Hi, our inspection customers want to scan a butt weld in one pass, so we need a hand-pushed magnetic scanner that carries eight ultrasonic probes: six phased array (PA) and two TOFD, in facing pairs. One person pushes it along plate. It must also do long seams on pipe: all eight probes from 500 mm diameter, and four are enough down to 168 mm. Pipe work uses the inspectors' own contoured wedges. Figure on 100 a year.

With probes but without leads, keep it under 7.5 kg, under 160 mm high over the handles, and inside a 560 x 560 mm case. Each wedge nose should set anywhere from 25 to 110 mm off the weld centreline. On plate, probes must follow 5 mm up or down, and park at least 5 mm clear. I want position steps of 0.1 mm or finer; that electronics runs on the detector's 5 V and must be IP67. Each handle has to take a 350 N pull when someone hauls it off the steel. It must stay parked on a wet vertical wall, tethered. Beams are 55° shear for PA and 60° compression for TOFD. PA probes take two M3 screws 20 mm apart, TOFD probes are 3/8-32. Customers' wedges are 25 to 45 mm wide with 8 mm (PA) or 5 mm (TOFD) side pivot holes. Couplant water comes by 8 mm hose at 3 bar, through our stock G1/8 valve.

Build cost should stay near €4,000 without probes. We have an ordinary instrument shop: sheet metal, welding, lathes, mills, printers and an assembly bench. Outside suppliers do castings, forgings, moulding, extrusion, springs, rubber, plating and circuit boards.

# The design

## What the weld and the operator ask for

I take the mass as 6.1 kg, with 6.8 kg (67 N) as the upper estimate for load cases. Four cases set the sizes:

- **Hauling off:** 350 N at one handle, so 175 N at each of two wheels.
- **Carrying by one handle:** with the carriages fully out, the far half hangs up to 463 mm away. 33.5 N × 0.463 m = 15.5 N m, or 7.8 N m in each of two bars.
- **Snagging on spatter:** I allow 40 N of drag at a wedge.
- **Parking on a wall:** 67 N down the plate.

## Getting eight probes round a pipe

| Choice | Options | Decision |
|---|---|---|
| Frame | rigid; hinged over the weld | Hinged. On 500 mm pipe a rigid frame would stand the wheels on their edges and lose magnetic pull |
| Crossbars | one; two | Two, 166 mm apart. One bar in the middle would put the outer probes on arms of 217 mm instead of 134 mm |
| Probe lift | plain guide; ball rail | Ball rail. A plain guide sticks (worked below) |
| Parking | brake on the plate; pad on the wheel | Pad on the wheel. A shoe on the plate would push against the magnets |
| Main metal parts | cast; milled | Milled. At 200 carriage beams a year, patterns and moulds do not suit the cost aim |

Each half carries one carriage with two wheels. The halves fold from −10° to 90° between them. Inner holders clamp to the bars, and outer ones to link arms, 217 mm from the middle.

On 500 mm pipe I run the carriages out and set the inner wedge pivots 95 mm inboard of the wheels. The pivot stands 7.7 mm off the surface, so the wedge rocks asin(95 / 257.7) = 21.6°, inside its 25°. The post must then hang lower, so it has two jaw windows, 18 mm apart. On 168 mm pipe the outer four work alone, clamped outboard of the carriages so that their wedges line up with the wheels.

## Bars, sleeves and hinges

The bar is a 20 mm square extrusion with a dovetail slot front and rear. Its section modulus is about 850 mm³, so 7.8 N m gives 9 MPa. Slots and clamping set its size, not strength.

The bar slides in a square-holed sleeve that turns ±35° in the carriage head. One thumb screw presses on the bar and jacks its loose nut against the head's bore, which locks both movements.

Each hinge has to hold 33.5 × 0.2315 / 2 = 3.9 N m in the one-handle carry. The bronze disc (8.5 mm mean radius) and the washer (5.2 mm) slip together. At a friction of 0.15 the lever must pull 3,880 / (0.15 × 13.7) = 1.9 kN, which a hand lever on an M6 stud can give: about 2.3 N m, or 36 N at 63 mm.

## Wheels that grip, and a brake that lets go

A 40 × 20 × 15 mm ring magnet lies between two 45 mm steel flanges. The aluminium sleeve between them is 43.8 mm across, 0.6 mm lower in radius. The crown of 168 mm pipe rises 7.5² / 168 = 0.33 mm between the flanges, so only steel touches steel. An aluminium hub keeps the flux out of the bearings.

In hauling off, each end of the 6 mm axle takes 87.5 N, 3.5 mm from the cheek: 306 N mm / 19.9 mm³ = 15 MPa.

A spring presses a rubber pad into the knurled sleeve of each wheel, and a quarter-turn cam lifts it off. The spring gives 24.4 N/mm:

- new pad: 7.3 mm × 24.4 = 178 N
- after 1.2 mm of wear: 149 N
- all four worn, at a friction of 0.5: 4 × 149 × 0.5 × 21.9 / 22.5 = 290 N at the plate

On a wet wall the wheels' grip on the steel is the limit and not the pads. With the front wheels alone braked it would be an estimated 80 to 120 N, at worst 80 / 67 = 1.2 times the weight. So all four are braked, which gives 160 to 240 N, at worst 160 / 67 = 2.4 times. The rear levers point forward, clear of the bars' sleeves.

## Keeping a wedge on the steel

Each post hides a size 7 ball rail and a compression spring of 0.48 N/mm. It presses with 4.3 N at the lower stop and 14.5 N at the upper.

At the lower stop the sole is 78 mm below the ball carriage. On a plain guide as long as that carriage (30.8 mm), 10 N of drag makes side forces of 25 N. At a friction of 0.15 they resist with 7.6 N, more than the spring has. A 40 N snag uses about the whole rating of the ball carriage: 3.1 of 4.8 N m across the rail, 2.2 of 7.6 N m about it, and 0.23 of 4.8 N m from the spring's push.

The yoke swivels ±10° on a 6 mm shaft. Its arms clamp anywhere along a 70 mm beam to suit wedge width, and their buttons fit the 8 or 5 mm pivot holes. A hook on the post holds a lifted probe.

## Sound, water and position

The wedges are polystyrene at 2,340 m/s. A 36° face gives about 55° shear, and 20° gives 60° compression. Saw teeth lead stray sound into a bonded damper. Soles ride 0.2 mm proud on carbide, which leaves room for the water film.

The stock valve screws into a manifold with eight outlets, one for each wedge. The tubes between them aren't in the model yet.

A 50 mm wheel on a sprung arm turns a magnet over a sensor with 2,000 steps a turn: 157 / 2,000 = 0.08 mm a step.

## How each piece is made at 100 sets a year

| Pieces | Material | Process |
|---|---|---|
| Half bar | 6063-T6 | extruded, sawn, drilled |
| Yoke beam | 6063-T6 | drawn bar, sawn, reamed |
| Carriage beam, wheel frame, knuckle, link clamp, link, post, foot, manifold, encoder arm | 6061-T6 | milled, anodised |
| Yoke arm | 7075-T6 | milled, anodised |
| Sleeve, hub, wheel sleeve, piston | 6061-T6 | turned; sleeve also broached and milled, wheel sleeve knurled, piston milled |
| Axles, bushes, spacers, cam, nuts, studs, pins, thumb screws, brake knob, buttons, shafts, encoder wheel | stainless 303 | turned |
| Shoe | stainless 303 | milled |
| Jaw | stainless 420 | milled, hardened |
| Pole flange | 11SMnPb30 | turned, nickel-plated |
| Plunger, barb, magnet cup | brass C360 | turned |
| Ruler, brake lever, latch, encoder cover | stainless 304 | laser-cut |
| Friction disc | phosphor bronze | laser-cut |
| Springs | stainless 301 | coiled |
| Wedges; dampers | PS; ABS | milled |
| End cap | PA12 | printed |
| Pads and buffers; board pad | NBR; foam | cut |
| Encoder board | FR4 | circuit-board supplier |

Milled pockets have corner radii for the cutter, and laser-cut pivot holes carry 0.3 mm of play. One beam serves left and right, and one jaw serves posts and link clamps.

Handles, hinge levers, rails, bearings, magnets, plastic bushes, valve, cable gland, fasteners and probes are bought.

## Leads, assembly and service

Leads run outside. PA leads curve out in front of their posts, so they clear them at full lift. The encoder lead is clipped to the carriage and passes ahead of the front brake lever.

1. Bond the wheels and build the carriages, with plungers and springs under the beam.
2. Join the half bars at their hinges.
3. Slide holders and links on from the bar ends.
4. Add the carriages, thumb screws and end caps.

With its jaw screw out, a post pulls off the bar. A wheel drops out once one M3 screw, its bush and its axle are drawn; at the left front the encoder comes off first.

## Check against the brief

| Target | Verdict |
|---|---|
| Under 7.5 kg | Met on estimate, 6.1 to 6.8 kg; to be weighed |
| Under 160 mm over handles | Met, 142 mm; the flexible TOFD leads arch to about 155 mm |
| 560 × 560 mm case | Met, 480 × 504 mm at the 296 mm track; about 540 mm wide with the carriages run out |
| Noses 25 to 110 mm out | Met; the shortest row reaches about 122 mm |
| Follow ±5 mm on plate | Met with the bars set flat, at least 12 mm down and 7 mm up at any probe setting; with 3° of droop and the carriages fully out, less than 5 mm down is left, so the manual must call for flat bars |
| Park 5 mm clear | Met with bars flat and yokes level, 7 mm; missed on a wall, where a 45 mm wedge can swing to its 10° stop and keep about 4 mm. The yoke swivel needs a friction ring |
| Pipe, 500 and 168 mm | To be tested with contoured wedges; fold, lift and rock are within their ranges (fold on 500 mm: 2 × atan(231.5 / 327) = 71° of 90°) |
| Wedges 25 to 45 mm wide | Met on plate; under 28 mm wide, the arms' thumb screws can touch the post at full lift and full swivel together, so their 14 mm heads must shrink to 10 mm |
| Probe, hose and valve fits | Met: M3 at 20 mm, 3/8-32, 8 mm tube, G1/8 |
| Water at 3 bar | Valve rated for 10 bar; manifold and barbs to be leak-tested |
| Beam angles | Met by calculation, 54.5° and 60°; to be calibrated |
| 0.1 mm steps, 5 V | Met, 0.08 mm; draws 25 mA at 5 V |
| IP67 | To be tested; O-rings at shaft and cover, sealed gland |
| 350 N a handle | To be tested at the bought handle; the axles see only 15 MPa |
| Parked on a wet wall | To be tested with all four wheels braked; a tether eye isn't in the model yet and must be added to a carriage beam |
| €4,000 | Not costed, so quotes and shop hours must be summed before release; common pieces, one extrusion, bought handles and no moulds serve it |

Still open: a 40 N snag takes 65 + 29 + 5 = 99% of the ball carriage's moment rating, before its direct force is counted. The lift needs a size 9 rail, or a yoke that gives way.

Trade-offs I accept:

- With the carriages fully out, only 23 mm of bar remains in each sleeve. The one-handle carry presses about 510 N on each end of it, some 20 MPa.
- The inner yokes' ±10° rules out girth seams below 64.5 / sin 10° − 27.7 = 344 mm radius, as their swivels stand 27.7 mm off the surface.

design.py (build123d, millimetres) builds the pieces and their assembly, and ends with product, the parts list, where each made piece names the folder of its shop programs. Its other words: bodies: what moves as one, the first standing still; joins: how the copies of a body hold; joints: a tree, each at 0 in the pose drawn; stops: copies that meet at the end of a range; loops: pins that close a linkage; followers: pushed along until they touch; rolls: how it runs on the floor; springs: their two ends; cables: drawn only; order: each copy with the way it comes from, and how far; show: about six seconds of the product at work; along: threaded on before the wire is fixed; yearly: how many are made in a year; spec: the ratings, loads, sizes and flows of such a product; tools: tool points with their payload. Part 1 of 4:

FILE: design.py
"""Hand-pushed magnetic weld scanner: two carriages, two hinged crossbars and eight sprung probe holders.

Each half is laid out in a frame of its own: x outward from the weld, y along it, z = 0 in the middle of the bars."""
import math
from collections import namedtuple

from build123d import *


# General
LEAD_IN = 0.3  # chamfer on bores, pins and spigots
EDGE = 0.5  # chamfer on handled edges
PRESS, PRESS_KNURL = 0.06, 0.1  # a pressed shank is over its crests so much larger than its reamed hole, and knurled so deep
# The fine knurls of pressed shanks and the encoder's tread are drawn smooth
BEARING_PRESS, BEARING_GLUE = 0.008, 0.03  # seats of pressed and of bonded outer rings
LASER_PLAY = 0.3  # a laser-cut hole is so much wider than its shaft, and a slot so much on each side
RUN = 0.05  # a running shaft is so much smaller than its bore
PITCH = {2: 0.4, 3: 0.5, 4: 0.7, 5: 0.8, 6: 1}  # ISO metric coarse
CLEAR = {2: 2.4, 3: 3.4, 4: 4.5, 5: 5.5, 6: 6.6}
FLAT_HEAD = {2: 4.48, 3: 6.72, 4: 8.96}  # ISO 10642
RUN_OUT = 3  # pitches of tap drill beyond a blind thread
DOWEL, DRILL_POINT = 3, 118

# Crossbars
BAR, BAR_CORNER, BAR_BORE = 20, 1, 3.3
BAR_Y = 83  # front and rear bar from the middle
BAR_FROM, BAR_TO = 26, 237  # from the hinge
SLOT, SLOT_LIP, SLOT_DEEP, SLOT_WIDE = 6, 1, 4.5, 10.8  # dovetail slots in the sides, plain ones above and below
BAR_PINS = (31, 38)  # spring pins through the knuckle's tongues
BAR_THREAD = 12
RULER_L, RULER_W, RULER_T, RULER_FROM = 204, 13, 0.8, 28
RULER_BED, RULER_BED_DEEP = 13.4, 0.9
SCALE_L, TICK_W, TICK_DEEP, TICKS = 200, 0.15, 0.3, {10: 6, 5: 4.5, 1: 3}  # every so many millimetres: length
CAP_T, CAP_TAB, CAP_PLAY = 3, 3, 0.25

# Centre hinges
FOLD = 3
FOLD_RANGE = (-10, 90)  # between the two halves, from flat
HINGE_Z, KNUCKLE_R, KNUCKLE_HALF, KNUCKLE_FROM = 2.5, 12.5, 12, 13.2
TONGUE_W, TONGUE_L, TONGUE_TOP, TONGUE_PLAY = 5.8, 16, 9, 0.15  # epoxy fills the play
HINGE_BORE, HINGE_PIN, HINGE_PIN_R, HINGE_PIN_DEEP, HINGE_SLOT_DEEP, HINGE_SLOT_W = 9, 4, 8.5, 9, 3, 4.2
INDEX_W, INDEX_DEEP = 1, 0.3
DISC_T, DISC_D = 0.5, 24
NUT_FLANGE, NUT_T, NUT_L = 22, 1.5, 23
LEVER_L, LEVER_HUB, LEVER_H, LEVER_STUD, LEVER_RISE = 63, 13, 23, 20, 12

# Carriages
CARRIAGE_X, CARRIAGE_W = 148, 35
HEAD_R, HEAD_BORE, BEAM_UNDER, HEAD_BLEND = 23, 36, -15, 6.5
SWIVEL = 35  # each way
SWIVEL_SLOT_W, SWIVEL_SLOT_H, SWIVEL_SLOT_R, SWIVEL_SLOT_FLOOR = 11, 32.9, 4.5, 9
BEAM_POCKET_W, BEAM_POCKET_L, BEAM_POCKET_DEEP, BEAM_POCKET_R = 22, 46, 33, 6.5
FRAME_SCREWS = [(x, y) for x in (-6.5, 6.5) for y in (-31, 31)]
FRAME_SCREW_SINK, M4_SINK_D = 6, 8
FRAME_DOWELS, FRAME_DOWEL_DEEP = [(-10, -52), (10, 52)], 5  # pressed into the beam; the front one locates the wheel frame, the rear one clocks it
DOWEL_SLOT_W, DOWEL_SLOT_L = DOWEL + RUN, 5  # the rear dowel's slot in the wheel frame points at the front one, and takes up the scatter of their distance
CLIP_HOLES, CLIP_THREAD = [(12, -16), *[(x, y) for x in (-12, 12) for y in (16, 42)]], 6
SPARE_HOLE = (-7.5, 6)  # M3 for an accessory, closed by a countersunk screw
SLEEVE_D, SLEEVE_FLANGE, SLEEVE_HOLE = 35.9, 5, 20.5  # with room for the hard anodising, and for a bar of 20 ±0.2 (EN 12020-2)
SHOE_W, SHOE_L, SHOE_UNDER, SHOE_PLAY, SHOE_POCKET_R = 12, 22, 12, 0.3, 2.6
HANDLE_PITCH, HANDLE_L, HANDLE_W, HANDLE_H, HANDLE_SEAT, HANDLE_THREAD = 120, 148, 28, 44, 14, 12
HANDLE_TOP_L, HANDLE_TOP_W, HANDLE_GAP_L, HANDLE_GAP_H, HANDLE_POCKET, HANDLE_BLEND = 112, 25, 98, 32, 20, 2.5
SETTER_TIP, SETTER_COLLAR, SETTER_NECK, SETTER_HEAD = (5, 13.5), (10.6, 2), (6, 4), (15, 5)  # carriage thumb screw: diameter, length
KNURL, KNURL_DEEP = 30, 0.25

# Wheels
WHEEL_Y, WHEEL_Z, WHEEL_D = 46, -52, 45
POLE_T, TYRE_D, TYRE_BORE = 4, 43.8, 40.2  # the sleeve lies so far under the poles that the crown of a 152 mm pipe clears it
TYRE_KNURL, TYRE_KNURL_DEEP = 86, 0.5  # DIN 82 RAA 1.6, its crests skimmed to size: the brake's pad keys in it, and the couplant drains from under the pad
MAGNET_D, MAGNET_BORE, MAGNET_T, GLUE = 40, 20, 15, 0.1
WHEEL_W = MAGNET_T + 2 * POLE_T
WHEEL_BEARING = (6, 13, 5)  # 686
HUB_BORE, HUB_COLLAR = 11, (22, 1)  # diameter, length
SPACER_D, SPACER_END = 10.7, (8, 0.5)  # the hub's bore keeps it in line for the axle, and its ends touch the inner rings only
CHANNEL_W, CHEEK_R, FRAME_UNDER = 25, 12, -28.5
FRAME_ARCH_Y, FRAME_ARCH_Z = 22, -55  # clears a 152 mm pipe
RECESS_L, RECESS_H, RECESS_Z, RECESS_DEEP, RECESS_R = 52, 18, -39, 2.5, 4.5
AXLE_BORE, AXLE_HEAD, AXLE_SINK, AXLE_THREAD = 8, (11, 1.4), (12, 1.5), 8
AXLE_PLAY, AXLE_NOSE, AXLE_END, AXLE_END_PLAY = 0.02, 0.6, 4, 0.5  # its end stands so far in the bush, and clear of the floor
AXLE_KEY, AXLE_KEY_DEEP, AXLE_KEY_PILOT = 4, 3.5, (4.1, 4.5)  # a hexagon key holds the axle while its screw is turned
AXLE_SHOULDER = (AXLE_BORE - AXLE_PLAY, (CARRIAGE_W - WHEEL_W) / 2 - AXLE_SINK[1])

BRAKE_Z, BRAKE_SWING = -4, 90  # a brake stands over each wheel
CAM_D, CAM_HEAD, CAM_OFF, CAM_ON, CAM_FLAT_W = 10, (13, 1.5), 4.8, 2.6, 17  # the flats lie so far from the axis
CAM_END_D, CAM_END_FLATS, CAM_PLAY, CAM_THREAD = 8, 6, 0.2, 7
BRAKE_LEVER_T, BRAKE_LEVER_L, BRAKE_HUB_R, BRAKE_END_R, BRAKE_PIN_R, BRAKE_PIN_DEEP = 2.5, 28, 12, 5, 8, 5
BRAKE_KNOB_SHANK = 4
PLUNGER_BORE, PLUNGER_PLAY, PLUNGER_GUIDE, PLUNGER_UNDER, PLUNGER_BRIDGE = 16, 0.3, 12, -12.5, 3
PLUNGER_WINDOW_W, PLUNGER_WINDOW_H, PLUNGER_WINDOW_R = 11.5, 11, 2.1
PAD_D, PAD_T, PAD_GAP = 11.5, 3, 1  # 80 Shore A; the cam lets go 1.2 more than the gap, for the pad's give, tolerance and wear
PAD_Z = WHEEL_Z + TYRE_D / 2 + PAD_GAP
PLUNGER_TOP, BRAKE_SPRING_TOP = BRAKE_Z + CAM_OFF + PLUNGER_BRIDGE, 21
# 178 N on a new pad and 149 N on a worn one: at 0.5 for wet rubber in a knurl all four brakes hold 290 N worn, more than the wheels' grip on wet steel
BRAKE_SPRING = dict(wire=2.2, outer=15, active_coils=4, free_length=25.5, fitted_length=round(BRAKE_SPRING_TOP - PLUNGER_TOP, 2))

# Posts: x outward from the slide, +y toward the bar
POST_IN, POST_OUT, POST_STEP, POST_NOSE = -25.5, 9.5, -8, -10.5
POST_TOP, POST_SHOULDER, POST_UNDER, POST_BOTTOM, POST_BLEND = 42, 34, -10.5, -25, 3.5
POST_FRONT, POST_BACK = -7.5, 8.5
POST_BEVEL, POST_SMALL_BEVEL = 4.5, 2.5
POST_FLUTE_W, POST_FLUTE_TOP, POST_FLUTE_DEEP = 7, -12, 0.8
JAW_X, JAW_W, JAW_T, JAW_TAIL, JAW_NOSE, JAW_HOOK, JAW_BLEND = -15.5, 9.5, 5, -7, 3.8, 4.8, 2.1
JAW_SET, JAW_HEEL, JAW_HEEL_L = 7.5, 3, 2  # its screw stands so far from the bar
JAW_Y = POST_BACK - JAW_SET
# Each window has a rib that keys in the bar's slot. With its jaw in the upper one a post hangs lower, for long seams of pipe from 450 mm.
# Long seams of smaller pipe, down to 152 mm, take the two outer pairs alone: their links are clamped outboard of the carriages,
# which puts the wedges in line with the wheels, and the carriages are slid in toward the hinges.
WINDOW_W, WINDOW_H, WINDOW_R, WINDOW_Z = 12, 6.2, 1.6, (0, 18)
RIB_H, RIB_DEEP = 5.8, 2.5
JAW_SINK_D, POST_SCREW_SEAT = 8.5, 27

# Probe lift, inside the post
LIFT_DOWN, LIFT_UP = 5, 16
RAIL_W, RAIL_H, RAIL_L, RAIL_PITCH, RAIL_END, RAIL_TRACK_Y = 7, 4.8, 61.5, 15, 4, 0.6  # size 7 miniature rail, tapped M3
BLOCK_W, BLOCK_L, BLOCK_STEEL_L, BLOCK_TOP, BLOCK_T = 17, 30.8, 21.8, 5.6, 6.5  # its long carriage: 7.6 N m about the rail, 4.8 N m across it
BLOCK_HOLES, BLOCK_THREAD, BLOCK_SINK_D, BLOCK_PLAY, BLOCK_POCKET_R = (12, 13), 2.5, 4.6, 0.1, 2.1
BLOCK_Z = POST_BOTTOM + LEAD_IN + BLOCK_L / 2
BLOCK_SCREWS = [(i * BLOCK_HOLES[0] / 2, BLOCK_Z + k * BLOCK_HOLES[1] / 2) for k in (1, -1) for i in (1, -1)]
SPRING_BORE, SPRING_TOP = 11.5, 40.5
PISTON_D, PISTON_CROWN, PISTON_SPIGOT, PISTON_FROM, PISTON_SCREW_Y = 11.1, 1.5, (9, 2), -6, -4.4
BUFFER_T, LIFT_PIN_Y, LIFT_PIN_L = 4, -4.2, 16  # the lower stop: a rubber buffer lands on a cross pin, 2 before the piston would reach the carriage
LIFT_PIN_Z = PISTON_FROM - BUFFER_T - LIFT_DOWN - DOWEL / 2
FOOT_TOP = POST_BOTTOM - LIFT_UP
FOOT_IN, FOOT_OUT, FOOT_W, FOOT_BOTTOM, FOOT_SINK = -7, 8.8, 18, -62, (6, 3.2)  # it passes 0.7 inside the latch
FOOT_GROOVE_W, FOOT_GROOVE_L, FOOT_GROOVE_R = RAIL_W + 0.1, 7.5, 1.6  # the widest rail goes into the narrowest groove
FOOT_LIP_X, FOOT_LIP_T, FOOT_BLEND = -12.5, 2, 2.1
LIP_HOLE_D, LIP_HOLES = 2, [(-10.5, y) for y in (-6, 6)]
RAIL_FROM = FOOT_TOP - FOOT_GROOVE_L
RAIL_TO = RAIL_FROM + RAIL_L
RAIL_HOLES = [RAIL_FROM + RAIL_END + k * RAIL_PITCH for k in range(int(RAIL_L // RAIL_PITCH))]

CATCH_Y, CATCH_Z, CATCH_SHANK, CATCH_NECK, CATCH_HEAD = 5.5, -44, (2.5, 3.5), (3, 2.8), (5, 1.5)
CATCH_HOLE_DEEP = 4  # leaves 0.8 between the drill's point and the rail's groove
LATCH_Y, LATCH_Z, LATCH_T, LATCH_OPEN = 3.5, 11.5, 1.5, 7  # the pivot lies ahead of the catch pin, so the load draws the hook shut
LATCH_HUB_R, LATCH_END_R, LATCH_PIN, LATCH_PIN_R, LATCH_PIN_DEEP = 4.5, 3.5, 2, 12, 4
LATCH_W, LATCH_BACK, LATCH_KNEE, LATCH_THROAT, LATCH_TOE, LATCH_TAB = 5, 2, -23, 0.2, 0.8, (12, 6)
LATCH_LIFT = LIFT_UP - 0.5  # the probe hangs so high on its latch: 7 above the plate when the bars are set flat
STUD_SHANK, STUD_SHOULDER, STUD_HEAD = (3, 3.5), (4.2, 2.2), (9, 1.5)

# Yokes
YOKE_X, YOKE_Z, YOKE_W, YOKE_H, YOKE_L, YOKE_R = -13.6, -55, 8, 13, 70, 1.6  # drawn bar, h11
YOKE_SWING, WEDGE_ROCK = 10, (-25, 15)  # on a long seam the wedge dips its nose
BUSH_BORE, BUSH_D, BUSH_L, BUSH_FLANGE, BUSH_T = 6, 8, 6, 12, 1
SHAFT_SPIGOT, SHAFT_COLLAR_D, SHAFT_END_PLAY, SHAFT_THREAD = (6, 7.8), 9, 0.3, 7
SHAFT_COLLAR_L = FOOT_IN - BUSH_T - YOKE_X - YOKE_W / 2
SHAFT_JOURNAL_L = FOOT_OUT - FOOT_IN + 2 * BUSH_T + SHAFT_END_PLAY
ARM_T, ARM_H, ARM_KNEE, ARM_UNDER_KNEE, ARM_TAIL, ARM_TIP_R, ARM_BLEND = 7.5, 20, -8, -13, 13.5, 4.5, 6.5
ARM_BEVEL = 0.4
ARM_REACH, ARM_DROP, ARM_IN = 41, 20, 17.5  # to the button; inner face from the middle
ARM_PLAY, ARM_SLIT, ARM_SLIT_Z, ARM_SLIT_END, ARM_KNOB_X = 0.06, 2.2, 4.5, -10, 8.5
BUTTON_SHANK, BUTTON_COLLAR_T, BUTTON_L, BUTTON_PLAY = (3, 7), 1.3, 2.8, 0.2
PA_PIVOT, TOFD_PIVOT, PIVOT_DEEP = 8, 5, 3
# An O-ring on each button, squeezed by 15%, holds a lifted wedge as it stood and lets the lift's spring seat it
RING_CORD, RING_ROOM, RING_GROOVE_W, RING_Z = 1, 0.85, 1.3, 2.6
KNOB_HEAD, KNOB_COLLAR, KNOB_SHANK, KNOB_THREAD = (14, 4), (7, 6), 5.5, 8.5

# Wedges and probes, about the pivot
WEDGE_W, WEDGE_SOLE, WEDGE_NOSE, WEDGE_HEEL, WEDGE_TOP = 32, -7.5, -19.5, 27.5, 18.5
WEDGE_ANGLE, WEDGE_APEX, WEDGE_TOE = 36, (-2, 16), (1.5, 1.2)  # in cross-linked polystyrene (2340 m/s), 36 degrees give a 55 degree shear wave in steel
RAMP_W, RAMP_ANGLE = 2, 30  # both scanning edges of a sole ride up on spatter
TOOTH_PITCH = 4  # square saw teeth between wedge and damper
SHELF_Z, SHELF_BLEND, PORT_AT = 1.5, 4.2, (23, 11.5)  # a barb stands on the heel, beside the probe, and its tube rises clear of the yoke
SOLE_GROOVE_W, SOLE_GROOVE_DEEP, SOLE_GROOVE_X, SOLE_GROOVE_Y = 2, 1.2, -14, 7.5  # leads the water round the beam's exit
SOLE_GROOVES = [*[((SOLE_GROOVE_X, way * SOLE_GROOVE_Y), (PORT_AT[0], way * SOLE_GROOVE_Y)) for way in (1, -1)], ((PORT_AT[0], -SOLE_GROOVE_Y), PORT_AT)]  # a U, open toward the weld
SOLE_PIN, SOLE_PIN_GLUE = (3, 4), 0.1  # carbide, bonded in the sole's corners
SOLE_PINS = [(x, y) for x in (-12, 16) for y in (-12, 12)]
PROBE_L, PROBE_W, PROBE_H, PROBE_ALONG = 23, 14, {"PA": 25, "blue": 21}, 12
PROBE_HOLE_X, PROBE_HOLE = -8, (2, 2)  # in the lid, beside the boot
PROBE_EAR, PROBE_SCREWS = (9, 27, 6), 10
INSERT, INSERT_HOLE = (5, 0.5, 6), (4.6, 6.5)  # M3 inside; diameter, pitch and length outside. It is set flush, and the probe's ear bears on it
BOOT_R, BOOT_D, BOOT_TIP, BOOT_VEER, GLAND_L = 27, 10, 6, 45, 11
BLUE_LEAD_R, BLUE_LEAD_VEER = 14, 55  # boots and leads curve out in front of the post, so that they clear it at full lift
TOFD_SOLE, TOFD_NOSE, TOFD_HEEL, TOFD_TOP, TOFD_CORNER = -7.8, -9.5, 15, 5.4, 3
TOFD_ANGLE, TOFD_X, TOFD_SEAT, TOFD_SINK_D = 20, 6.5, 2.5, 12  # and 20 degrees a 60 degree compression wave
TOFD_THREAD, TOFD_FLOOR = (9.525, 0.794, 5.7), (8.75, 7)  # 3/8-32 UNEF: diameter, pitch, depth; the flat floor that the probe is screwed down on
TOFD_NOSE_STEP, TOFD_GAP = (8.5, 1.8), 0.3  # the probe's plain nose; its shoulder stays clear of the wedge
TOFD_BODY, TOFD_PLUG = (11, 11), (5.5, 20)
BARB_AT, BARB_L, BARB_THREAD = (5.5, 10.5), 12, 7.5
BARB_HEX, BARB_D, BARB_HEX_L = 6, 6.8, 5  # across flats and corners; a socket of 9.5 outside reaches each one
BARB_NECK, BARB_BEAD, BARB_TIP, BARB_BEAD_L = 2.8, 3.3, 2.5, 3  # for 4 x 2.5 tube
BARB_BORE, BARB_TIP_BORE = 1.6, 1.4
BARB_RELIEF, BARB_SEAT, BARB_SEAT_LEAD = (3, 1.4), 4.6, 0.2  # an O-ring in the thread's relief is squeezed by 20% in the port's mouth, whatever the torque
WEAR_PIN_X, WEAR_PIN_Y, WEAR_PIN_L, WEAR_PIN_PROUD = (-5.5, 11), 11.5, 12, 0.2  # every sole rides so high on its pins, and the gap holds the water film
WEAR_PINS = [(x, way * WEAR_PIN_Y) for x in WEAR_PIN_X for way in (1, -1)]

# Link arms, from the middle of the bar toward -y
CLAMP_W, CLAMP_T, CLAMP_UNDER, CLAMP_SCREW_SEAT, CLAMP_BLEND = 20, 14.5, -8, 13, 3.2
LIP, LIP_TOP = 3, 17  # the lip that lies on the bar
LUG_R, LINK_PIVOT, LINK_LOCK, TILT = 8, (-32, -16), 20, (-5, 25)
LINK_T, LINK_R, LINK_NECK, LINK_HOLE, LINK_SLOT = 7, 7.5, 12, 4.1, 4.3
LINK_BROW, LINK_CREST, LINK_THROAT, LINK_BLEND = (-52, 3), -88, -62, 4.5
LINK_HEAD_W, LINK_HEAD_T, LINK_HEAD_H, NOTCH_R, NOTCH_DEEP = 16, 10.5, 18, 2.1, 6.4

# The four rows of holders: the slides' distance from the hinge
OUTER_Y, OUTER_X, PA_X, TOFD_ROW_X = 217, 96.5, 87.5, 82
INNER_Y = BAR_Y - BAR / 2 - POST_BACK
LINK_RISE = 0.5  # the outer posts stand so much higher
LINK_FACE = BAR_Y - OUTER_Y + POST_BACK
LINK_HEAD_X = LINK_HEAD_W / 2 - LINK_T

# Water manifold on the right carriage, about the carriage's inner face
MANIFOLD_T, MANIFOLD_Y, MANIFOLD_Z = 19, (1, 21), (-58, -1)
MANIFOLD_SCREW_Y, MANIFOLD_SCREW_Z, SIDE_THREAD = 5.5, (-7, -21.5), 8
INLET_Z, INLET_THREAD, INLET_DRILL = -11, (9.728, 0.907, 6.5), (8.8, 11)  # G1/8: diameter, pitch, depth
GALLERY_PITCH, GALLERY_Y, GALLERY_D, GALLERY_THREAD = 9, 11.5, 4.2, 6.5  # two galleries, plugged below
OUTLET_Z, OUTLET_PITCH, OUTLET_ROWS, OUTLET_THREAD = -23.5, 8.5, 4, 8.6  # one outlet for each wedge
GALLERY_X = [(way * GALLERY_PITCH - MANIFOLD_T) / 2 for way in (1, -1)]
OUTLETS = [(x, MANIFOLD_Y[1], OUTLET_Z - k * OUTLET_PITCH) for k in range(OUTLET_ROWS) for x in GALLERY_X]
VALVE_HEX, VALVE_NIPPLE, VALVE_BODY, VALVE_PORT, VALVE_BORE = 13, 5, 13, (14, 26), 2.6
VALVE_GLAND, VALVE_TIP, VALVE_STROKE, VALVE_KNOB = (8, 6), 3, 5.6, (9, 6)

# Encoder on the left carriage: x along its arm, z outward from the cheek
ENCODER_PIVOT, ENCODER_L, ENCODER_STOP_R, ENCODER_PIN_X = (-16, -21.5), 48, 12, 16
ENCODER_STOP_PIN, ENCODER_STOP_DEEP, ENCODER_STOP_HOLE = 5, 9, 8
ENCODER_WHEEL_D, ENCODER_WHEEL_Z = 50, (0.6, 3.6)  # 2000 steps a turn: 12.7 a millimetre
ENCODER_BOLT, ENCODER_END_PLAY = (5, 12), 0.3  # the shoulder screw, tightened to 0.8 N m
ENCODER_ARM_Z, ENCODER_ARM_W, ENCODER_BOSS_D, ENCODER_NOSE, ENCODER_BLEND = (7, ENCODER_BOLT[1] - ENCODER_END_PLAY), 12, 9, (11, 4), 4.5
ENCODER_BEARING = (3, 7, 3)  # 683
ENCODER_SPIGOT, JOURNAL_D, SEAL_GROOVE, SEAL = 4, 5, (3.5, 1.3), (3.5, 1)
SEAL_BORE, SEAL_LEAD_IN, SEAL_LEAD_ANGLE = 5.2, 0.4, 30
CASE_W, CASE_L, CASE_SHIFT, CASE_FLOOR, CASE_TOP = 25, 41, -3, 13, 22.5
BOARD_L, BOARD_W, BOARD_T, BOARD_R, BOARD_PLAY, BOARD_LEDGE, SOLDER_ROOM = 22, 16, 1, 2.6, 0.2, 1, 2
CASE_SCREWS, CASE_THREAD, COVER_T = [CASE_SHIFT + x for x in (-16.5, 16.5)], 4, 2
# The cover lands on the case's rim and squeezes an O-ring by 0.35: by 0.22 at the least, with a cord of ±0.08 and a groove of ±0.05
GASKET_CORD, GASKET_GROOVE_W, GASKET_GROOVE_DEEP, GASKET_WALL = 1.5, 2.2, 1.15, 0.8
BOARD_PAD = (10, 10, 3)  # self-adhesive foam, squeezed by a third
CABLE_GLAND_X, CABLE_GLAND_THREAD, CABLE_GLAND_HEX, CABLE_GLAND_L = -5, (6, 0.75, 4.5), 8, 11  # M6 x 0.75: diameter, pitch, length
ENCODER_CABLE, CABLE_GRIP = 3, 2.8  # gland and clips close to less than the lead's diameter
CORE_D, CORE_PADS = 0.8, [(-8, y) for y in (-4.5, -1.5, 1.5, 4.5)]  # its four cores, and their pads on the board
CUP_D, CUP_HUB, SENSOR_MAGNET = 7.8, (4.2, 0.5), (6, 2.5)
ENCODER_TURNS = 3
ENCODER_WIRE, ENCODER_COIL_R, ENCODER_COIL_PITCH, ENCODER_COIL_Z, ENCODER_PRELOAD = 1.4, 5.6, 1.5, 0.8, 38


def sin(degrees):
    return math.sin(math.radians(degrees))


def cos(degrees):
    return math.cos(math.radians(degrees))


def tan(degrees):
    return math.tan(math.radians(degrees))


def polar(centre, radius, degrees):
    return centre[0] + radius * cos(degrees), centre[1] + radius * sin(degrees)


# The hinge stands as high as the wheels' outer rims put it; wedges and encoder wheel find the plate from there.
HINGE_HEIGHT = (CARRIAGE_X + WHEEL_W / 2 - EDGE) * sin(FOLD) + (HINGE_Z - WHEEL_Z + WHEEL_D / 2) * cos(FOLD)


def plate_z(x):
    """The plate's surface in a half's frame."""
    return HINGE_Z - (HINGE_HEIGHT - x * sin(FOLD)) / cos(FOLD)


SLIDE_SET = plate_z(PA_X + YOKE_X - ARM_REACH) + (WEAR_PIN_PROUD - WEDGE_SOLE) / cos(FOLD) - YOKE_Z + ARM_DROP
LIFT_SPRING = dict(wire=0.8, outer=11, active_coils=7, free_length=40, fitted_length=round(SPRING_TOP - RAIL_TO - PISTON_CROWN - SLIDE_SET, 2))  # 4 to 14 N
ENCODER_DROP = ENCODER_PIVOT[1] - plate_z(CARRIAGE_X + CARRIAGE_W / 2 + ENCODER_WHEEL_Z[1] - LEAD_IN) - ENCODER_WHEEL_D / 2
ENCODER_SLOPE = math.degrees(math.asin(ENCODER_DROP / ENCODER_L))
ENCODER_STOP = polar((0, 0), ENCODER_STOP_R, 180 + ENCODER_SLOPE)  # the frame's pin, seen from the arm
FOOT_LIP_Z = round(YOKE_Z + YOKE_H / 2 / cos(YOKE_SWING) + FOOT_W / 2 * tan(YOKE_SWING), 1)
LATCH_L = LATCH_Z - CATCH_Z - LATCH_LIFT
HINGE_SLOT = tuple(180 + fold for fold in FOLD_RANGE)

UP = (Align.CENTER, Align.CENTER, Align.MIN)
DOWN = (Align.CENTER, Align.CENTER, Align.MAX)
CUT = Mode.SUBTRACT


# ---------------------------------------------------------------- features that many pieces have

def face_at(point, normal):
    """A place on a face, with z pointing out of the metal."""
    return Plane(origin=point, z_dir=normal).location


def tapped(d, depth, pitch=None, drilled=None):
    """A blind tapped hole along -z: the thread at its major diameter, and the tap drill beyond it."""
    pitch = pitch or PITCH[d]
    with BuildPart(mode=Mode.PRIVATE) as hole:
        with BuildSketch(Plane.XZ):
            core, end = drilled or (d - pitch, depth + RUN_OUT * pitch)
            Polygon((0, 0), (0, -end), (core / 2, -end), (core / 2, -depth), (d / 2, -depth), (d / 2, 0), align=None)
        revolve(axis=Axis.Z)
    return hole.part


def reamed(d, depth, through=False, lead=LEAD_IN, angle=45):
    """A hole along -z with a lead-in at its mouth, or at both."""
    long = lead / tan(angle)
    far = [(d / 2 + lead, -depth), (d / 2, long - depth)] if through else [(d / 2, -depth)]
    with BuildPart(mode=Mode.PRIVATE) as hole:
        with BuildSketch(Plane.XZ):
            Polygon((0, 0), (0, -depth), *far, (d / 2, -long), (d / 2 + lead, 0), align=None)
        revolve(axis=Axis.Z)
    return hole.part


def stepped(start, *steps):
    """Half section of a turned piece: (diameter, length) after (diameter, length) from z = start upward."""
    points, z = [(0, start)], start
    for d, length in steps:
        points += [(d / 2, z), (d / 2, z + length)]
        z += length
    with BuildSketch(Plane.XZ, mode=Mode.PRIVATE) as section:
        Polygon(*points, (0, z), align=None)
    return section.sketch


def rim(builder, d, z):
    """The round edge of that diameter at that height."""
    return [e for e in builder.edges().filter_by(GeomType.CIRCLE) if abs(2 * e.radius - d) < 1e-3 and abs(e.arc_center.Z - z) < 1e-3]


def corner(builder, *points):
    """The corners of a sketch that lie nearest to these points."""
    return [builder.vertices().sort_by_distance((*p, 0))[0] for p in points]


def arc_slot(centre, radius, start, end, width):
    with BuildSketch(mode=Mode.PRIVATE) as slot:
        SlotArc(Edge.make_three_point_arc(*(polar(centre, radius, a) for a in (start, (start + end) / 2, end))), width)
    return slot.sketch


def stop_slot(radius, start, end, pin):
    """A laser-cut arc about the origin: wide enough to clear its pin, which meets its ends at these angles."""
    short = math.degrees(LASER_PLAY / radius)
    return arc_slot((0, 0), radius, start + short, end - short, pin + 2 * LASER_PLAY)


def lever_outline(a, a_radius, b, b_radius):
    """Two circles and the tangents between them."""
    way = math.degrees(math.atan2(b[1] - a[1], b[0] - a[0]))
    spread = math.degrees(math.acos((a_radius - b_radius) / math.dist(a, b)))
    with BuildSketch(mode=Mode.PRIVATE) as outline:
        Polygon(polar(a, a_radius, way - spread), polar(b, b_radius, way - spread), polar(b, b_radius, way + spread), polar(a, a_radius, way + spread), align=None)
        for centre, radius in ((a, a_radius), (b, b_radius)):
            with Locations(centre):
                Circle(radius)
    return outline.sketch


def knurl(d, count=KNURL, deep=KNURL_DEEP):
    """The grooves of a straight knurl."""
    with BuildSketch(mode=Mode.PRIVATE) as grooves:
        with PolarLocations(d / 2, count):
            Polygon((-deep, 0), (deep / 2, -1.5 * deep), (deep / 2, 1.5 * deep), align=None)
    return grooves.sketch


def barb_seat():
    """The mouth of a barb's port, in which its O-ring seals."""
    return reamed(BARB_SEAT, BARB_RELIEF[1], lead=BARB_SEAT_LEAD)


def ring(outer, bore, height):
    with BuildPart() as part:
        with BuildSketch():
            Circle(outer / 2)
            Circle(bore / 2, mode=CUT)
        extrude(amount=height)
    return part.part


def coil_spring(spring):
    return ring(spring["outer"], spring["outer"] - 2 * spring["wire"], spring["fitted_length"])


# ---------------------------------------------------------------- crossbars

def bar_section():
    flank = SLOT_LIP + (SLOT_WIDE - SLOT) / 2
    slot = [(BAR / 2, SLOT / 2), (BAR / 2 - SLOT_LIP, SLOT / 2), (BAR / 2 - flank, SLOT_WIDE / 2), (BAR / 2 - SLOT_DEEP, SLOT_WIDE / 2)]
    with BuildSketch(mode=Mode.PRIVATE) as section:
        RectangleRounded(BAR, BAR, BAR_CORNER)
        with PolarLocations(0, 2):
            Polygon(*slot, *[(y, -z) for y, z in reversed(slot)], align=None, mode=CUT)
        with Locations((0, BAR / 2), (0, -BAR / 2)):
            Rectangle(SLOT, 2 * SLOT_DEEP, mode=CUT)
        with Locations((0, BAR / 2)):
            Rectangle(RULER_BED, 2 * RULER_BED_DEEP, mode=CUT)
        Circle(BAR_BORE / 2, mode=CUT)
    return section.sketch


def make_half_bar():
    with BuildPart() as bar:
        with BuildSketch(Plane.YZ.offset(BAR_FROM)):
            add(bar_section())
        extrude(amount=BAR_TO - BAR_FROM)
        with Locations(*[(x, 0, 0) for x in BAR_PINS]):
            Hole(DOWEL / 2)
        with Locations(face_at((BAR_TO, 0, 0), (1, 0, 0))):
            Cylinder(2, BAR_THREAD, align=DOWN, mode=CUT)  # M4 for the end cap
    return bar.part


def ruler_ticks():
    """Place and length of each millimetre tick."""
    return [(mm - SCALE_L / 2, next(length for every, length in TICKS.items() if mm % every == 0)) for mm in range(SCALE_L + 1)]


def make_ruler():
    with BuildPart() as ruler:
        Box(RULER_L, RULER_W, RULER_T, align=UP)
        with BuildSketch(Plane.XY.offset(RULER_T)):
            for length in TICKS.values():
                with Locations(*[(x, RULER_W / 2) for x, tick in ruler_ticks() if tick == length]):
                    Rectangle(TICK_W, length, align=(Align.CENTER, Align.MAX))
        extrude(amount=-TICK_DEEP, mode=CUT)
    return ruler.part


def make_end_cap():
    """Its tabs key it in the slots and stop the carriage's thumb screw."""
    with BuildPart() as cap:
        with BuildSketch():
            RectangleRounded(BAR, BAR, BAR_CORNER)
        extrude(amount=CAP_T)
        chamfer(cap.edges().group_by(Axis.Z)[-1], EDGE)
        with BuildSketch():
            with PolarLocations(BAR / 2, 4):
                Rectangle(SLOT_DEEP - CAP_PLAY, SLOT - 2 * CAP_PLAY, align=(Align.MAX, Align.CENTER))
        extrude(amount=-CAP_TAB)
        with Locations((0, 0, CAP_T)):
            CounterSinkHole(CLEAR[4] / 2, FLAT_HEAD[4] / 2, counter_sink_angle=90)
    return cap.part


def make_knuckle():
    """Half of a lap hinge; two equal ones face each other, and each has a stop pin in the other's slot."""
    axis, lap = (0, HINGE_Z), Plane.XZ.offset(DISC_T / 2)
    with BuildPart() as knuckle:
        with BuildSketch(lap):
            with Locations(axis):
                Circle(KNUCKLE_R)
        extrude(amount=KNUCKLE_HALF - DISC_T / 2)
        with BuildSketch(lap):
            Rectangle(KNUCKLE_FROM, BAR, align=(Align.MIN, Align.CENTER))
        extrude(amount=BAR / 2 - DISC_T / 2)
        with Locations((KNUCKLE_FROM, 0, 0)):
            Box(BAR_FROM - KNUCKLE_FROM, BAR, BAR, align=(Align.MIN, Align.CENTER, Align.CENTER))
        root = BAR / 2 - SLOT_DEEP + TONGUE_PLAY
        with BuildSketch(Plane.YZ.offset(BAR_FROM)):  # tongues in the bar's upper and lower slot
            for low, high in ((root, TONGUE_TOP), (-BAR / 2, -root)):
                with Locations((0, (low + high) / 2)):
                    Rectangle(TONGUE_W, high - low)
        extrude(amount=TONGUE_L)
        with Locations(*[(x, 0, 0) for x in BAR_PINS]):
            Hole(DOWEL / 2)
        with Locations(face_at((0, -KNUCKLE_HALF, HINGE_Z), (0, -1, 0))):
            add(reamed(HINGE_BORE, KNUCKLE_HALF - DISC_T / 2, through=True), mode=CUT)
        with Locations(face_at((HINGE_PIN_R, -DISC_T / 2, HINGE_Z), (0, 1, 0))):
            add(reamed(HINGE_PIN, HINGE_PIN_DEEP + 1), mode=CUT)
        with BuildSketch(lap):  # the other knuckle's pin runs here
            add(arc_slot(axis, HINGE_PIN_R, *HINGE_SLOT, HINGE_SLOT_W))
        extrude(amount=HINGE_SLOT_DEEP, mode=CUT)
        with Locations((0, 0, HINGE_Z + KNUCKLE_R - INDEX_DEEP)):  # index mark of the flat setting
            Box(INDEX_W, 2 * KNUCKLE_HALF, 1, align=UP, mode=CUT)
    return knuckle.part


def make_hinge_nut():
    """Its knurled seat is pressed into one knuckle; the other turns on its slimmer end."""
    seat = KNUCKLE_HALF - DISC_T / 2
    with BuildPart() as nut:
        revolve(stepped(-NUT_T, (NUT_FLANGE, NUT_T), (HINGE_BORE + PRESS, seat), (HINGE_BORE - RUN, NUT_L - seat)), Axis.Z)
        chamfer(rim(nut, NUT_FLANGE, -NUT_T) + rim(nut, HINGE_BORE - RUN, NUT_L), LEAD_IN)
        Hole(3)  # M6
    return nut.part


def make_friction_disc():
    with BuildPart() as disc:
        with BuildSketch():
            Circle(DISC_D / 2)
            Circle(HINGE_BORE / 2 + 0.15, mode=CUT)
            with Locations((HINGE_PIN_R, 0)):
                Circle((HINGE_PIN + LASER_PLAY) / 2, mode=CUT)
            add(arc_slot((0, 0), HINGE_PIN_R, *[360 - angle for angle in reversed(HINGE_SLOT)], HINGE_PIN + 2 * LASER_PLAY), mode=CUT)
        extrude(amount=DISC_T)
    return disc.part


# ---------------------------------------------------------------- carriages

def make_carriage_beam():
    """Both flanks have the same holes, so that one piece serves left and right."""
    half = CARRIAGE_W / 2
    with BuildPart() as beam:
        with BuildSketch(Plane.YZ) as side:
            with Locations((0, BEAM_UNDER)):
                Rectangle(2 * BAR_Y, HEAD_R - BEAM_UNDER, align=(Align.CENTER, Align.MIN))
            with GridLocations(2 * BAR_Y, 0, 2, 1):
                Circle(HEAD_R)
            fillet(side.vertices().filter_by(lambda v: abs(v.Y - BEAM_UNDER) < 1e-3), HEAD_BLEND)
        extrude(amount=half, both=True)
        chamfer(beam.edges().group_by(Axis.X)[0] + beam.edges().group_by(Axis.X)[-1], EDGE)
        with Locations(*[face_at((half, y, 0), (1, 0, 0)) for y in (-BAR_Y, BAR_Y)]):
            add(reamed(HEAD_BORE, CARRIAGE_W, through=True, lead=EDGE), mode=CUT)
        for way in (1, -1):  # the thumb screw swings in this slot
            with BuildSketch(Plane.XZ.offset(way * (BAR_Y + SWIVEL_SLOT_FLOOR))):
                RectangleRounded(SWIVEL_SLOT_W, SWIVEL_SLOT_H, SWIVEL_SLOT_R)
            extrude(amount=way * HEAD_R, mode=CUT)
        with BuildSketch(Plane.XY.offset(BEAM_UNDER)):
            RectangleRounded(BEAM_POCKET_W, BEAM_POCKET_L, BEAM_POCKET_R)
        extrude(amount=BEAM_POCKET_DEEP, mode=CUT)
        with Locations(*[face_at((half, y, BRAKE_Z), (1, 0, 0)) for y in (-WHEEL_Y, WHEEL_Y)]):
            add(reamed(CAM_D, CARRIAGE_W, through=True), mode=CUT)
        with Locations(*[face_at((0, y, BEAM_UNDER), (0, 0, -1)) for y in (-WHEEL_Y, WHEEL_Y)]):
            add(reamed(PLUNGER_BORE, BRAKE_SPRING_TOP - BEAM_UNDER), mode=CUT)
        with Locations(*[face_at((x, y, BEAM_UNDER), (0, 0, -1)) for x, y in FRAME_DOWELS]):
            add(reamed(DOWEL, FRAME_DOWEL_DEEP + 1), mode=CUT)
        for way in (1, -1):
            with Locations(*[face_at((way * half, y, BRAKE_Z - BRAKE_PIN_R), (way, 0, 0)) for y in (-WHEEL_Y, WHEEL_Y)]):
                add(reamed(DOWEL, BRAKE_PIN_DEEP + 1), mode=CUT)
            with Locations(face_at((way * half, MANIFOLD_SCREW_Y, MANIFOLD_SCREW_Z[0]), (way, 0, 0))):
                Cylinder(2, half, align=DOWN, mode=CUT)  # M4, through into the pocket
        with Locations(*[(x, y, HEAD_R) for x, y in FRAME_SCREWS]):
            CounterBoreHole(CLEAR[4] / 2, M4_SINK_D / 2, FRAME_SCREW_SINK)
        with Locations(*[(0, way * HANDLE_PITCH / 2, HEAD_R) for way in (1, -1)]):
            add(tapped(6, HANDLE_THREAD), mode=CUT)
        with Locations(*[(x, y, HEAD_R) for x, y in CLIP_HOLES]):
            add(tapped(3, CLIP_THREAD), mode=CUT)
        with Locations((*SPARE_HOLE, HEAD_R)):
            CounterSinkHole(1.5, FLAT_HEAD[3] / 2, HEAD_R, counter_sink_angle=90)  # M3, through into the pocket
    return beam.part


def make_wheel_frame():
    """A channel under the beam, whose cheeks carry both axles."""
    half, end, low = CARRIAGE_W / 2, WHEEL_Y + CHEEK_R, WHEEL_Z - CHEEK_R
    arch = [(WHEEL_Y - CHEEK_R, low), (FRAME_ARCH_Y, FRAME_ARCH_Z)]
    arch += [(-y, z) for y, z in reversed(arch)]
    with BuildPart() as frame:
        with BuildSketch(Plane.YZ) as side:
            Polygon((-end, low), *reversed(arch), (end, low), (end, BEAM_UNDER), (-end, BEAM_UNDER), align=None)
            fillet(corner(side, (end, low), (-end, low), *arch), CHEEK_R)
        extrude(amount=half, both=True)
        with Locations((0, 0, FRAME_UNDER)):
            Box(CHANNEL_W, 2 * end, WHEEL_D, align=DOWN, mode=CUT)
        for way in (1, -1):
            with BuildSketch(Plane.YZ.offset(way * half)):
                with Locations((0, RECESS_Z)):
                    RectangleRounded(RECESS_L, RECESS_H, RECESS_R)
            extrude(amount=-way * RECESS_DEEP, mode=CUT)
            with Locations(*[face_at((way * (half - AXLE_SINK[1]), y, WHEEL_Z), (way, 0, 0)) for y in (-WHEEL_Y, WHEEL_Y)]):
                Cylinder(AXLE_SINK[0] / 2, AXLE_SINK[1], align=UP, mode=CUT)
                add(reamed(AXLE_BORE, half), mode=CUT)
            with Locations(face_at((way * half, MANIFOLD_SCREW_Y, MANIFOLD_SCREW_Z[1]), (way, 0, 0)), face_at((way * half, *ENCODER_PIVOT), (way, 0, 0))):
                add(tapped(4, SIDE_THREAD + 2), mode=CUT)
            with Locations(face_at((way * half, ENCODER_PIVOT[0] + ENCODER_STOP_R, ENCODER_PIVOT[1]), (way, 0, 0))):
                add(reamed(ENCODER_STOP_PIN, ENCODER_STOP_DEEP + 1), mode=CUT)
        with Locations(*[(x, y, BEAM_UNDER) for x, y in FRAME_SCREWS]):
            Hole(2)  # M4
        front, rear = FRAME_DOWELS
        with Locations((*front, BEAM_UNDER)):
            add(reamed(DOWEL, FRAME_DOWEL_DEEP + 1), mode=CUT)
        with BuildSketch(Plane.XY.offset(BEAM_UNDER)):
            with Locations(rear):
                SlotOverall(DOWEL_SLOT_L, DOWEL_SLOT_W, rotation=math.degrees(math.atan2(rear[1] - front[1], rear[0] - front[0])))
        extrude(amount=-FRAME_DOWEL_DEEP - 1, mode=CUT)
        chamfer(frame.edges(Select.LAST).group_by(Axis.Z)[-1], LEAD_IN)
        with Locations(*[(0, y, BEAM_UNDER) for y in (-WHEEL_Y, WHEEL_Y)]):
            add(reamed(PLUNGER_GUIDE, BEAM_UNDER - FRAME_UNDER), mode=CUT)
    return frame.part


def make_sleeve():
    """Along z, flange up; the thumb screw comes from +x."""
    half, d = CARRIAGE_W / 2, SLEEVE_D
    with BuildPart() as sleeve:
        revolve(stepped(-half, (d, CARRIAGE_W), (2 * HEAD_R, SLEEVE_FLANGE)), Axis.Z)
        chamfer(rim(sleeve, d, -half) + rim(sleeve, 2 * HEAD_R, half) + rim(sleeve, 2 * HEAD_R, half + SLEEVE_FLANGE), EDGE)
        Box(SLEEVE_HOLE, SLEEVE_HOLE, 2 * CARRIAGE_W, mode=CUT)
        with BuildSketch(Plane.YZ.offset(SHOE_UNDER - SHOE_PLAY)):  # the shoe's pocket
            RectangleRounded(SHOE_W + SHOE_PLAY, SHOE_L + SHOE_PLAY + 2 * SHOE_POCKET_R, SHOE_POCKET_R)
        extrude(amount=HEAD_R, mode=CUT)
        with Locations(face_at((0, 0, 0), (1, 0, 0))):
            Cylinder(CLEAR[SETTER_TIP[0]] / 2, HEAD_R, align=UP, mode=CUT)
    return sleeve.part


def make_shoe():
    """The thumb screw's nut: as the screw presses on the bar it jacks the shoe out against the head's bore, and so locks the swivel too"""
    with BuildPart() as shoe:
        with BuildSketch():
            Circle(HEAD_BORE / 2)
            with Locations((SHOE_UNDER, 0)):
                Rectangle(HEAD_R, SHOE_W, align=(Align.MIN, Align.CENTER), mode=Mode.INTERSECT)
        extrude(amount=SHOE_L / 2, both=True)
        with Locations(face_at((HEAD_R, 0, 0), (1, 0, 0))):
            Hole(SETTER_TIP[0] / 2, HEAD_R)  # M5
    return shoe.part


def make_carriage_screw():
    """The tip clamps the bar; the collar runs in the head's slot and keeps the sleeve in."""
    steps = SETTER_TIP, SETTER_COLLAR, SETTER_NECK, SETTER_HEAD
    top, relief = sum(length for _, length in steps), 2 * PITCH[5]
    with BuildPart() as screw:
        revolve(stepped(0, (SETTER_TIP[0], SETTER_TIP[1] - relief), (SETTER_TIP[0] - 1.5 * PITCH[5], relief), *steps[1:]), Axis.Z)
        chamfer(rim(screw, SETTER_TIP[0], 0) + rim(screw, SETTER_HEAD[0], top), EDGE)
        with BuildSketch(Plane.XY.offset(top)):
            add(knurl(SETTER_HEAD[0]))
        extrude(amount=-SETTER_HEAD[1], mode=CUT)
    return screw.part


def make_hub():
    """Aluminium, so that the flux stays out of the bearings."""
    d = MAGNET_BORE - GLUE
    with BuildPart() as hub:
        revolve(stepped(-WHEEL_W / 2, HUB_COLLAR, (d, WHEEL_W - HUB_COLLAR[1])), Axis.Z)
        chamfer(rim(hub, d, WHEEL_W / 2) + rim(hub, HUB_COLLAR[0], -WHEEL_W / 2), LEAD_IN)
        Hole(HUB_BORE / 2)
        with Locations(*[face_at((0, 0, way * WHEEL_W / 2), (0, 0, way)) for way in (1, -1)]):
            add(reamed(WHEEL_BEARING[1] - BEARING_PRESS, WHEEL_BEARING[2]), mode=CUT)
    return hub.part


def make_pole_flange():
    with BuildPart() as flange:
        Cylinder(WHEEL_D / 2, POLE_T, align=UP)
        chamfer(rim(flange, WHEEL_D, POLE_T), EDGE)
        with Locations(face_at((0, 0, 0), (0, 0, -1))):
            add(reamed(MAGNET_BORE, POLE_T), mode=CUT)
        with Locations((0, 0, POLE_T)):
            add(reamed(HUB_COLLAR[0] + 2 * GLUE, HUB_COLLAR[1]), mode=CUT)
    return flange.part


def make_wheel_sleeve():
    with BuildPart() as sleeve:
        Cylinder(TYRE_D / 2, MAGNET_T)
        with Locations((0, 0, MAGNET_T / 2)):
            add(reamed(TYRE_BORE, MAGNET_T, through=True), mode=CUT)
        extrude(knurl(TYRE_D, TYRE_KNURL, TYRE_KNURL_DEEP), amount=MAGNET_T, dir=(0, 0, 1), both=True, mode=CUT)
    return sleeve.part


def make_axle():
    """Goes in from the outer cheek."""
    journal = (WHEEL_BEARING[0] - AXLE_PLAY, WHEEL_W + AXLE_END)
    end = AXLE_SHOULDER[1] + journal[1]
    with BuildPart() as axle:
        revolve(stepped(-AXLE_HEAD[1], AXLE_HEAD, AXLE_SHOULDER, journal), Axis.Z)
        chamfer(rim(axle, AXLE_HEAD[0], -AXLE_HEAD[1]) + rim(axle, *AXLE_SHOULDER), LEAD_IN)
        chamfer(rim(axle, journal[0], end), AXLE_NOSE)
        with Locations((0, 0, end)):
            add(tapped(3, AXLE_THREAD), mode=CUT)
        with Locations(face_at((0, 0, -AXLE_HEAD[1]), (0, 0, -1))):
            Hole(AXLE_KEY_PILOT[0] / 2, AXLE_KEY_PILOT[1])
        extrude(socket(AXLE_KEY, -AXLE_HEAD[1]), amount=AXLE_KEY_DEEP, mode=CUT)
    return axle.part


def make_axle_bush():
    """Goes in from the inner cheek, over the axle's end."""
    with BuildPart() as bush:
        revolve(stepped(-AXLE_HEAD[1], AXLE_HEAD, AXLE_SHOULDER), Axis.Z)
        chamfer(rim(bush, AXLE_HEAD[0], -AXLE_HEAD[1]) + rim(bush, *AXLE_SHOULDER), LEAD_IN)
        with Locations((0, 0, AXLE_SHOULDER[1])):
            CounterBoreHole(CLEAR[3] / 2, WHEEL_BEARING[0] / 2, AXLE_END + AXLE_END_PLAY)
    return bush.part


def make_bearing_spacer():
    with BuildPart() as spacer:
        revolve(stepped(0, SPACER_END, (SPACER_D, WHEEL_W - 2 * WHEEL_BEARING[2] - 2 * SPACER_END[1]), SPACER_END), Axis.Z)
        Hole(WHEEL_BEARING[0] / 2 + RUN)
    return spacer.part

def make_brake_cam():
    """Along z, lever end up. Either shallow flat holds the plunger up, past centre."""
    d, half = CAM_D - RUN, CARRIAGE_W / 2
    top = half + CAM_PLAY + BRAKE_LEVER_T - 0.3
    with BuildPart() as cam:
        revolve(stepped(-half - CAM_HEAD[1], CAM_HEAD, (d, CARRIAGE_W + CAM_PLAY), (CAM_END_D, top - half - CAM_PLAY)), Axis.Z)
        chamfer(rim(cam, CAM_HEAD[0], -half - CAM_HEAD[1]) + rim(cam, d, half + CAM_PLAY), LEAD_IN)
        for angle, flat in ((0, CAM_ON), (90, CAM_OFF), (270, CAM_OFF)):
            with PolarLocations(flat, 1, start_angle=angle):
                Box(CAM_D, CAM_D, CAM_FLAT_W, align=(Align.MIN, Align.CENTER, Align.CENTER), mode=CUT)
        with Locations((0, 0, half + CAM_PLAY)):
            with PolarLocations(CAM_END_FLATS / 2, 2, start_angle=90):
                Box(CAM_D, CAM_D, CAM_D, align=(Align.MIN, Align.CENTER, Align.MIN), mode=CUT)
        with Locations((0, 0, top)):
            add(tapped(3, CAM_THREAD), mode=CUT)
    return cam.part


def make_brake_lever():
    with BuildPart() as lever:
        with BuildSketch(mode=Mode.PRIVATE) as drive:
            Circle((CAM_END_D + LASER_PLAY) / 2)
            Rectangle(2 * CAM_END_D, CAM_END_FLATS + LASER_PLAY, mode=Mode.INTERSECT)
        with BuildSketch():
            add(lever_outline((0, 0), BRAKE_HUB_R, (BRAKE_LEVER_L, 0), BRAKE_END_R))
            add(drive.sketch, mode=CUT)
            add(stop_slot(BRAKE_PIN_R, 270 - BRAKE_SWING, 270, DOWEL), mode=CUT)
            with Locations((BRAKE_LEVER_L, 0)):
                Circle(BRAKE_KNOB_SHANK / 2, mode=CUT)
        extrude(amount=BRAKE_LEVER_T)
    return lever.part


def make_brake_knob():
    shank, top = (BRAKE_KNOB_SHANK + PRESS, BRAKE_LEVER_T - 0.1), KNOB_COLLAR[1] + KNOB_HEAD[1]
    with BuildPart() as knob:
        revolve(stepped(-shank[1], shank, KNOB_COLLAR, KNOB_HEAD), Axis.Z)
        chamfer(rim(knob, shank[0], -shank[1]), LEAD_IN)
        chamfer(rim(knob, KNOB_HEAD[0], top), EDGE)
    return knob.part


def make_brake_plunger():
    """At its height in the carriage."""
    low = PAD_Z + PAD_T
    stem, head = (PLUNGER_GUIDE - RUN, PLUNGER_UNDER - low), (PLUNGER_BORE - PLUNGER_PLAY, PLUNGER_TOP - PLUNGER_UNDER)
    with BuildPart() as plunger:
        revolve(stepped(low, stem, head), Axis.Z)
        chamfer(rim(plunger, stem[0], low) + rim(plunger, head[0], PLUNGER_TOP), LEAD_IN)
        with BuildSketch(Plane.YZ):
            with Locations((0, BRAKE_Z + CAM_OFF - PLUNGER_WINDOW_H / 2)):
                RectangleRounded(PLUNGER_WINDOW_W, PLUNGER_WINDOW_H, PLUNGER_WINDOW_R)
        extrude(amount=PLUNGER_BORE, both=True, mode=CUT)
    return plunger.part


def make_brake_pad():
    with BuildPart() as pad:
        Cylinder(PAD_D / 2, PAD_T, align=UP)
    return pad.part


def make_brake_spring():
    return coil_spring(BRAKE_SPRING)


def make_manifold():
    """The carriage's face is x = 0; water comes in and leaves at the back."""
    (front, back), (low, high), middle = MANIFOLD_Y, MANIFOLD_Z, -MANIFOLD_T / 2
    with BuildPart() as manifold:
        with BuildSketch(Plane.YZ):
            with Locations(((front + back) / 2, (low + high) / 2)):
                RectangleRounded(back - front, high - low, 2)
        extrude(amount=-MANIFOLD_T)
        with Locations(*[face_at((0, MANIFOLD_SCREW_Y, z), (1, 0, 0)) for z in MANIFOLD_SCREW_Z]):
            Hole(CLEAR[4] / 2)
        with Locations(face_at((middle, back, INLET_Z), (0, 1, 0))):
            add(tapped(INLET_THREAD[0], INLET_THREAD[2], INLET_THREAD[1], INLET_DRILL), mode=CUT)
        with Locations(*[face_at(at, (0, 1, 0)) for at in OUTLETS]):
            add(tapped(4, OUTLET_THREAD), mode=CUT)
            add(barb_seat(), mode=CUT)
        with Locations(*[face_at((x, GALLERY_Y, low), (0, 0, -1)) for x in GALLERY_X]):
            add(tapped(5, GALLERY_THREAD, drilled=(GALLERY_D, INLET_Z - low)), mode=CUT)
        with Locations(*[(x, GALLERY_Y, INLET_Z) for x in GALLERY_X]):
            Cone(GALLERY_D / 2, 0, GALLERY_D / 2 / tan(DRILL_POINT / 2), align=UP, mode=CUT)  # the drill's point
    return manifold.part


# ---------------------------------------------------------------- probe holders

def jaw_windows(x, heights):
    with BuildSketch(Plane.XZ, mode=Mode.PRIVATE) as windows:
        with Locations(*[(x, z) for z in heights]):
            RectangleRounded(WINDOW_W, WINDOW_H, WINDOW_R)
    return windows.sketch


def post(hand):
    front, inner, reach = POST_FRONT, POST_IN, POST_BACK + RIB_DEEP
    with BuildPart() as part:
        with BuildSketch(Plane.XZ.offset(-front)) as outline:  # the notch is room for the yoke and the probe's lead
            Polygon((inner, POST_TOP), (inner, POST_UNDER), (POST_NOSE, POST_UNDER), (POST_NOSE, POST_BOTTOM), (POST_OUT, POST_BOTTOM), (POST_OUT, POST_TOP), align=None)
            fillet(corner(outline, (POST_NOSE, POST_UNDER)), POST_BLEND)
        extrude(amount=front - POST_BACK)
        edges = part.faces().sort_by(Axis.Y)[0].edges().sort_by(Axis.X)
        chamfer([e for e in edges if e.center().X < POST_NOSE + 1e-3], POST_SMALL_BEVEL)
        chamfer(part.faces().sort_by(Axis.Y)[0].edges().sort_by(Axis.X)[-1], POST_BEVEL)
        with BuildSketch(Plane.YZ.offset(inner)):  # the jaw draws a rib down on the slot's lower lip
            with Locations(*[(POST_BACK, z - SLOT / 2) for z in WINDOW_Z]):
                Rectangle(RIB_DEEP, RIB_H, align=Align.MIN)
        extrude(amount=POST_OUT - inner)
        with BuildSketch(Plane.XY.offset(POST_SHOULDER)):  # the shoulder beside the spring's tower
            Polygon((inner, reach), (inner, front), (POST_STEP + POST_BEVEL, front), (POST_STEP, front + POST_BEVEL), (POST_STEP, reach), align=None)
        extrude(amount=POST_TOP - POST_SHOULDER, mode=CUT)
        with BuildSketch(Plane.XZ.offset(-front)):
            with Locations((0, POST_BOTTOM)):
                RectangleRounded(POST_FLUTE_W, 2 * (POST_FLUTE_TOP - POST_BOTTOM), WINDOW_R)
        extrude(amount=-POST_FLUTE_DEEP, mode=CUT)
        extrude(jaw_windows(JAW_X, WINDOW_Z), amount=reach, both=True, mode=CUT)
        with Locations((JAW_X, JAW_Y, POST_SHOULDER)):
            CounterBoreHole(CLEAR[4] / 2, JAW_SINK_D / 2, POST_SHOULDER - POST_SCREW_SEAT)
        with BuildSketch(Plane.YZ.offset(POST_OUT)):  # the ball carriage's pocket is open to the outer side, where it can be rinsed
            with Locations((BLOCK_TOP - (BLOCK_T + BLOCK_PLAY) / 2, BLOCK_Z)):
                RectangleRounded(BLOCK_T + BLOCK_PLAY, BLOCK_L + 2 * BLOCK_POCKET_R + 2 * LEAD_IN, BLOCK_POCKET_R)
        extrude(amount=-POST_OUT - BLOCK_W / 2 - BLOCK_PLAY, mode=CUT)
        with Locations(face_at((0, 0, POST_BOTTOM), (0, 0, -1))):
            Cylinder(SPRING_BORE / 2, SPRING_TOP - POST_BOTTOM, align=DOWN, mode=CUT)
        with Locations(*[face_at((x, POST_BACK, z), (0, 1, 0)) for x, z in BLOCK_SCREWS]):
            Cylinder(BLOCK_SINK_D / 2, RIB_DEEP, align=UP, mode=CUT)
            CounterSinkHole(CLEAR[2] / 2, FLAT_HEAD[2] / 2, POST_BACK - BLOCK_TOP, counter_sink_angle=90)
        with Locations(face_at((POST_NOSE, LIFT_PIN_Y, LIFT_PIN_Z), (-1, 0, 0))):
            Hole(DOWEL / 2, POST_OUT - POST_NOSE)  # right through, so that the pin can be driven out
        for z, d in ((LATCH_Z, STUD_SHANK[0]), (LATCH_Z + LATCH_PIN_R, LATCH_PIN)):
            with Locations(face_at((POST_OUT, LATCH_Y, z), (1, 0, 0))):
                add(reamed(d, POST_OUT), mode=CUT)
        if hand < 0:
            mirror(about=Plane.YZ, mode=Mode.REPLACE)
    return part.part


def make_right_post():
    return post(1)


def make_left_post():
    return post(-1)


def make_jaw():
    """Its screw rocks it on its heel and draws the hook up behind the flank of the bar's slot. With that screw out, the post pulls off jaw and bar."""
    tip, flank = JAW_SET + JAW_NOSE, JAW_SET + SLOT_LIP - SLOT / 2
    root = (flank + JAW_T / 2, JAW_T / 2)
    with BuildPart() as jaw:
        with BuildSketch(Plane.YZ) as side:
            Polygon((JAW_TAIL, -JAW_T / 2), (tip, -JAW_T / 2), (tip, JAW_HOOK), (flank + JAW_HOOK, JAW_HOOK), root,
                    (JAW_TAIL + 2 * JAW_HEEL_L, JAW_T / 2), (JAW_TAIL + JAW_HEEL_L, JAW_HEEL), (JAW_TAIL, JAW_HEEL), align=None)
            fillet(corner(side, root), JAW_BLEND)
        extrude(amount=JAW_W / 2, both=True)
        Hole(2)  # M4
    return jaw.part


def piston_tail():
    """The part of the piston's circle that lies in front of the rail."""
    with BuildSketch(mode=Mode.PRIVATE) as section:
        Circle(PISTON_D / 2)
        with Locations((0, -RAIL_H / 2)):
            Rectangle(2 * PISTON_D, PISTON_D, align=(Align.CENTER, Align.MIN), mode=CUT)
    return section.sketch
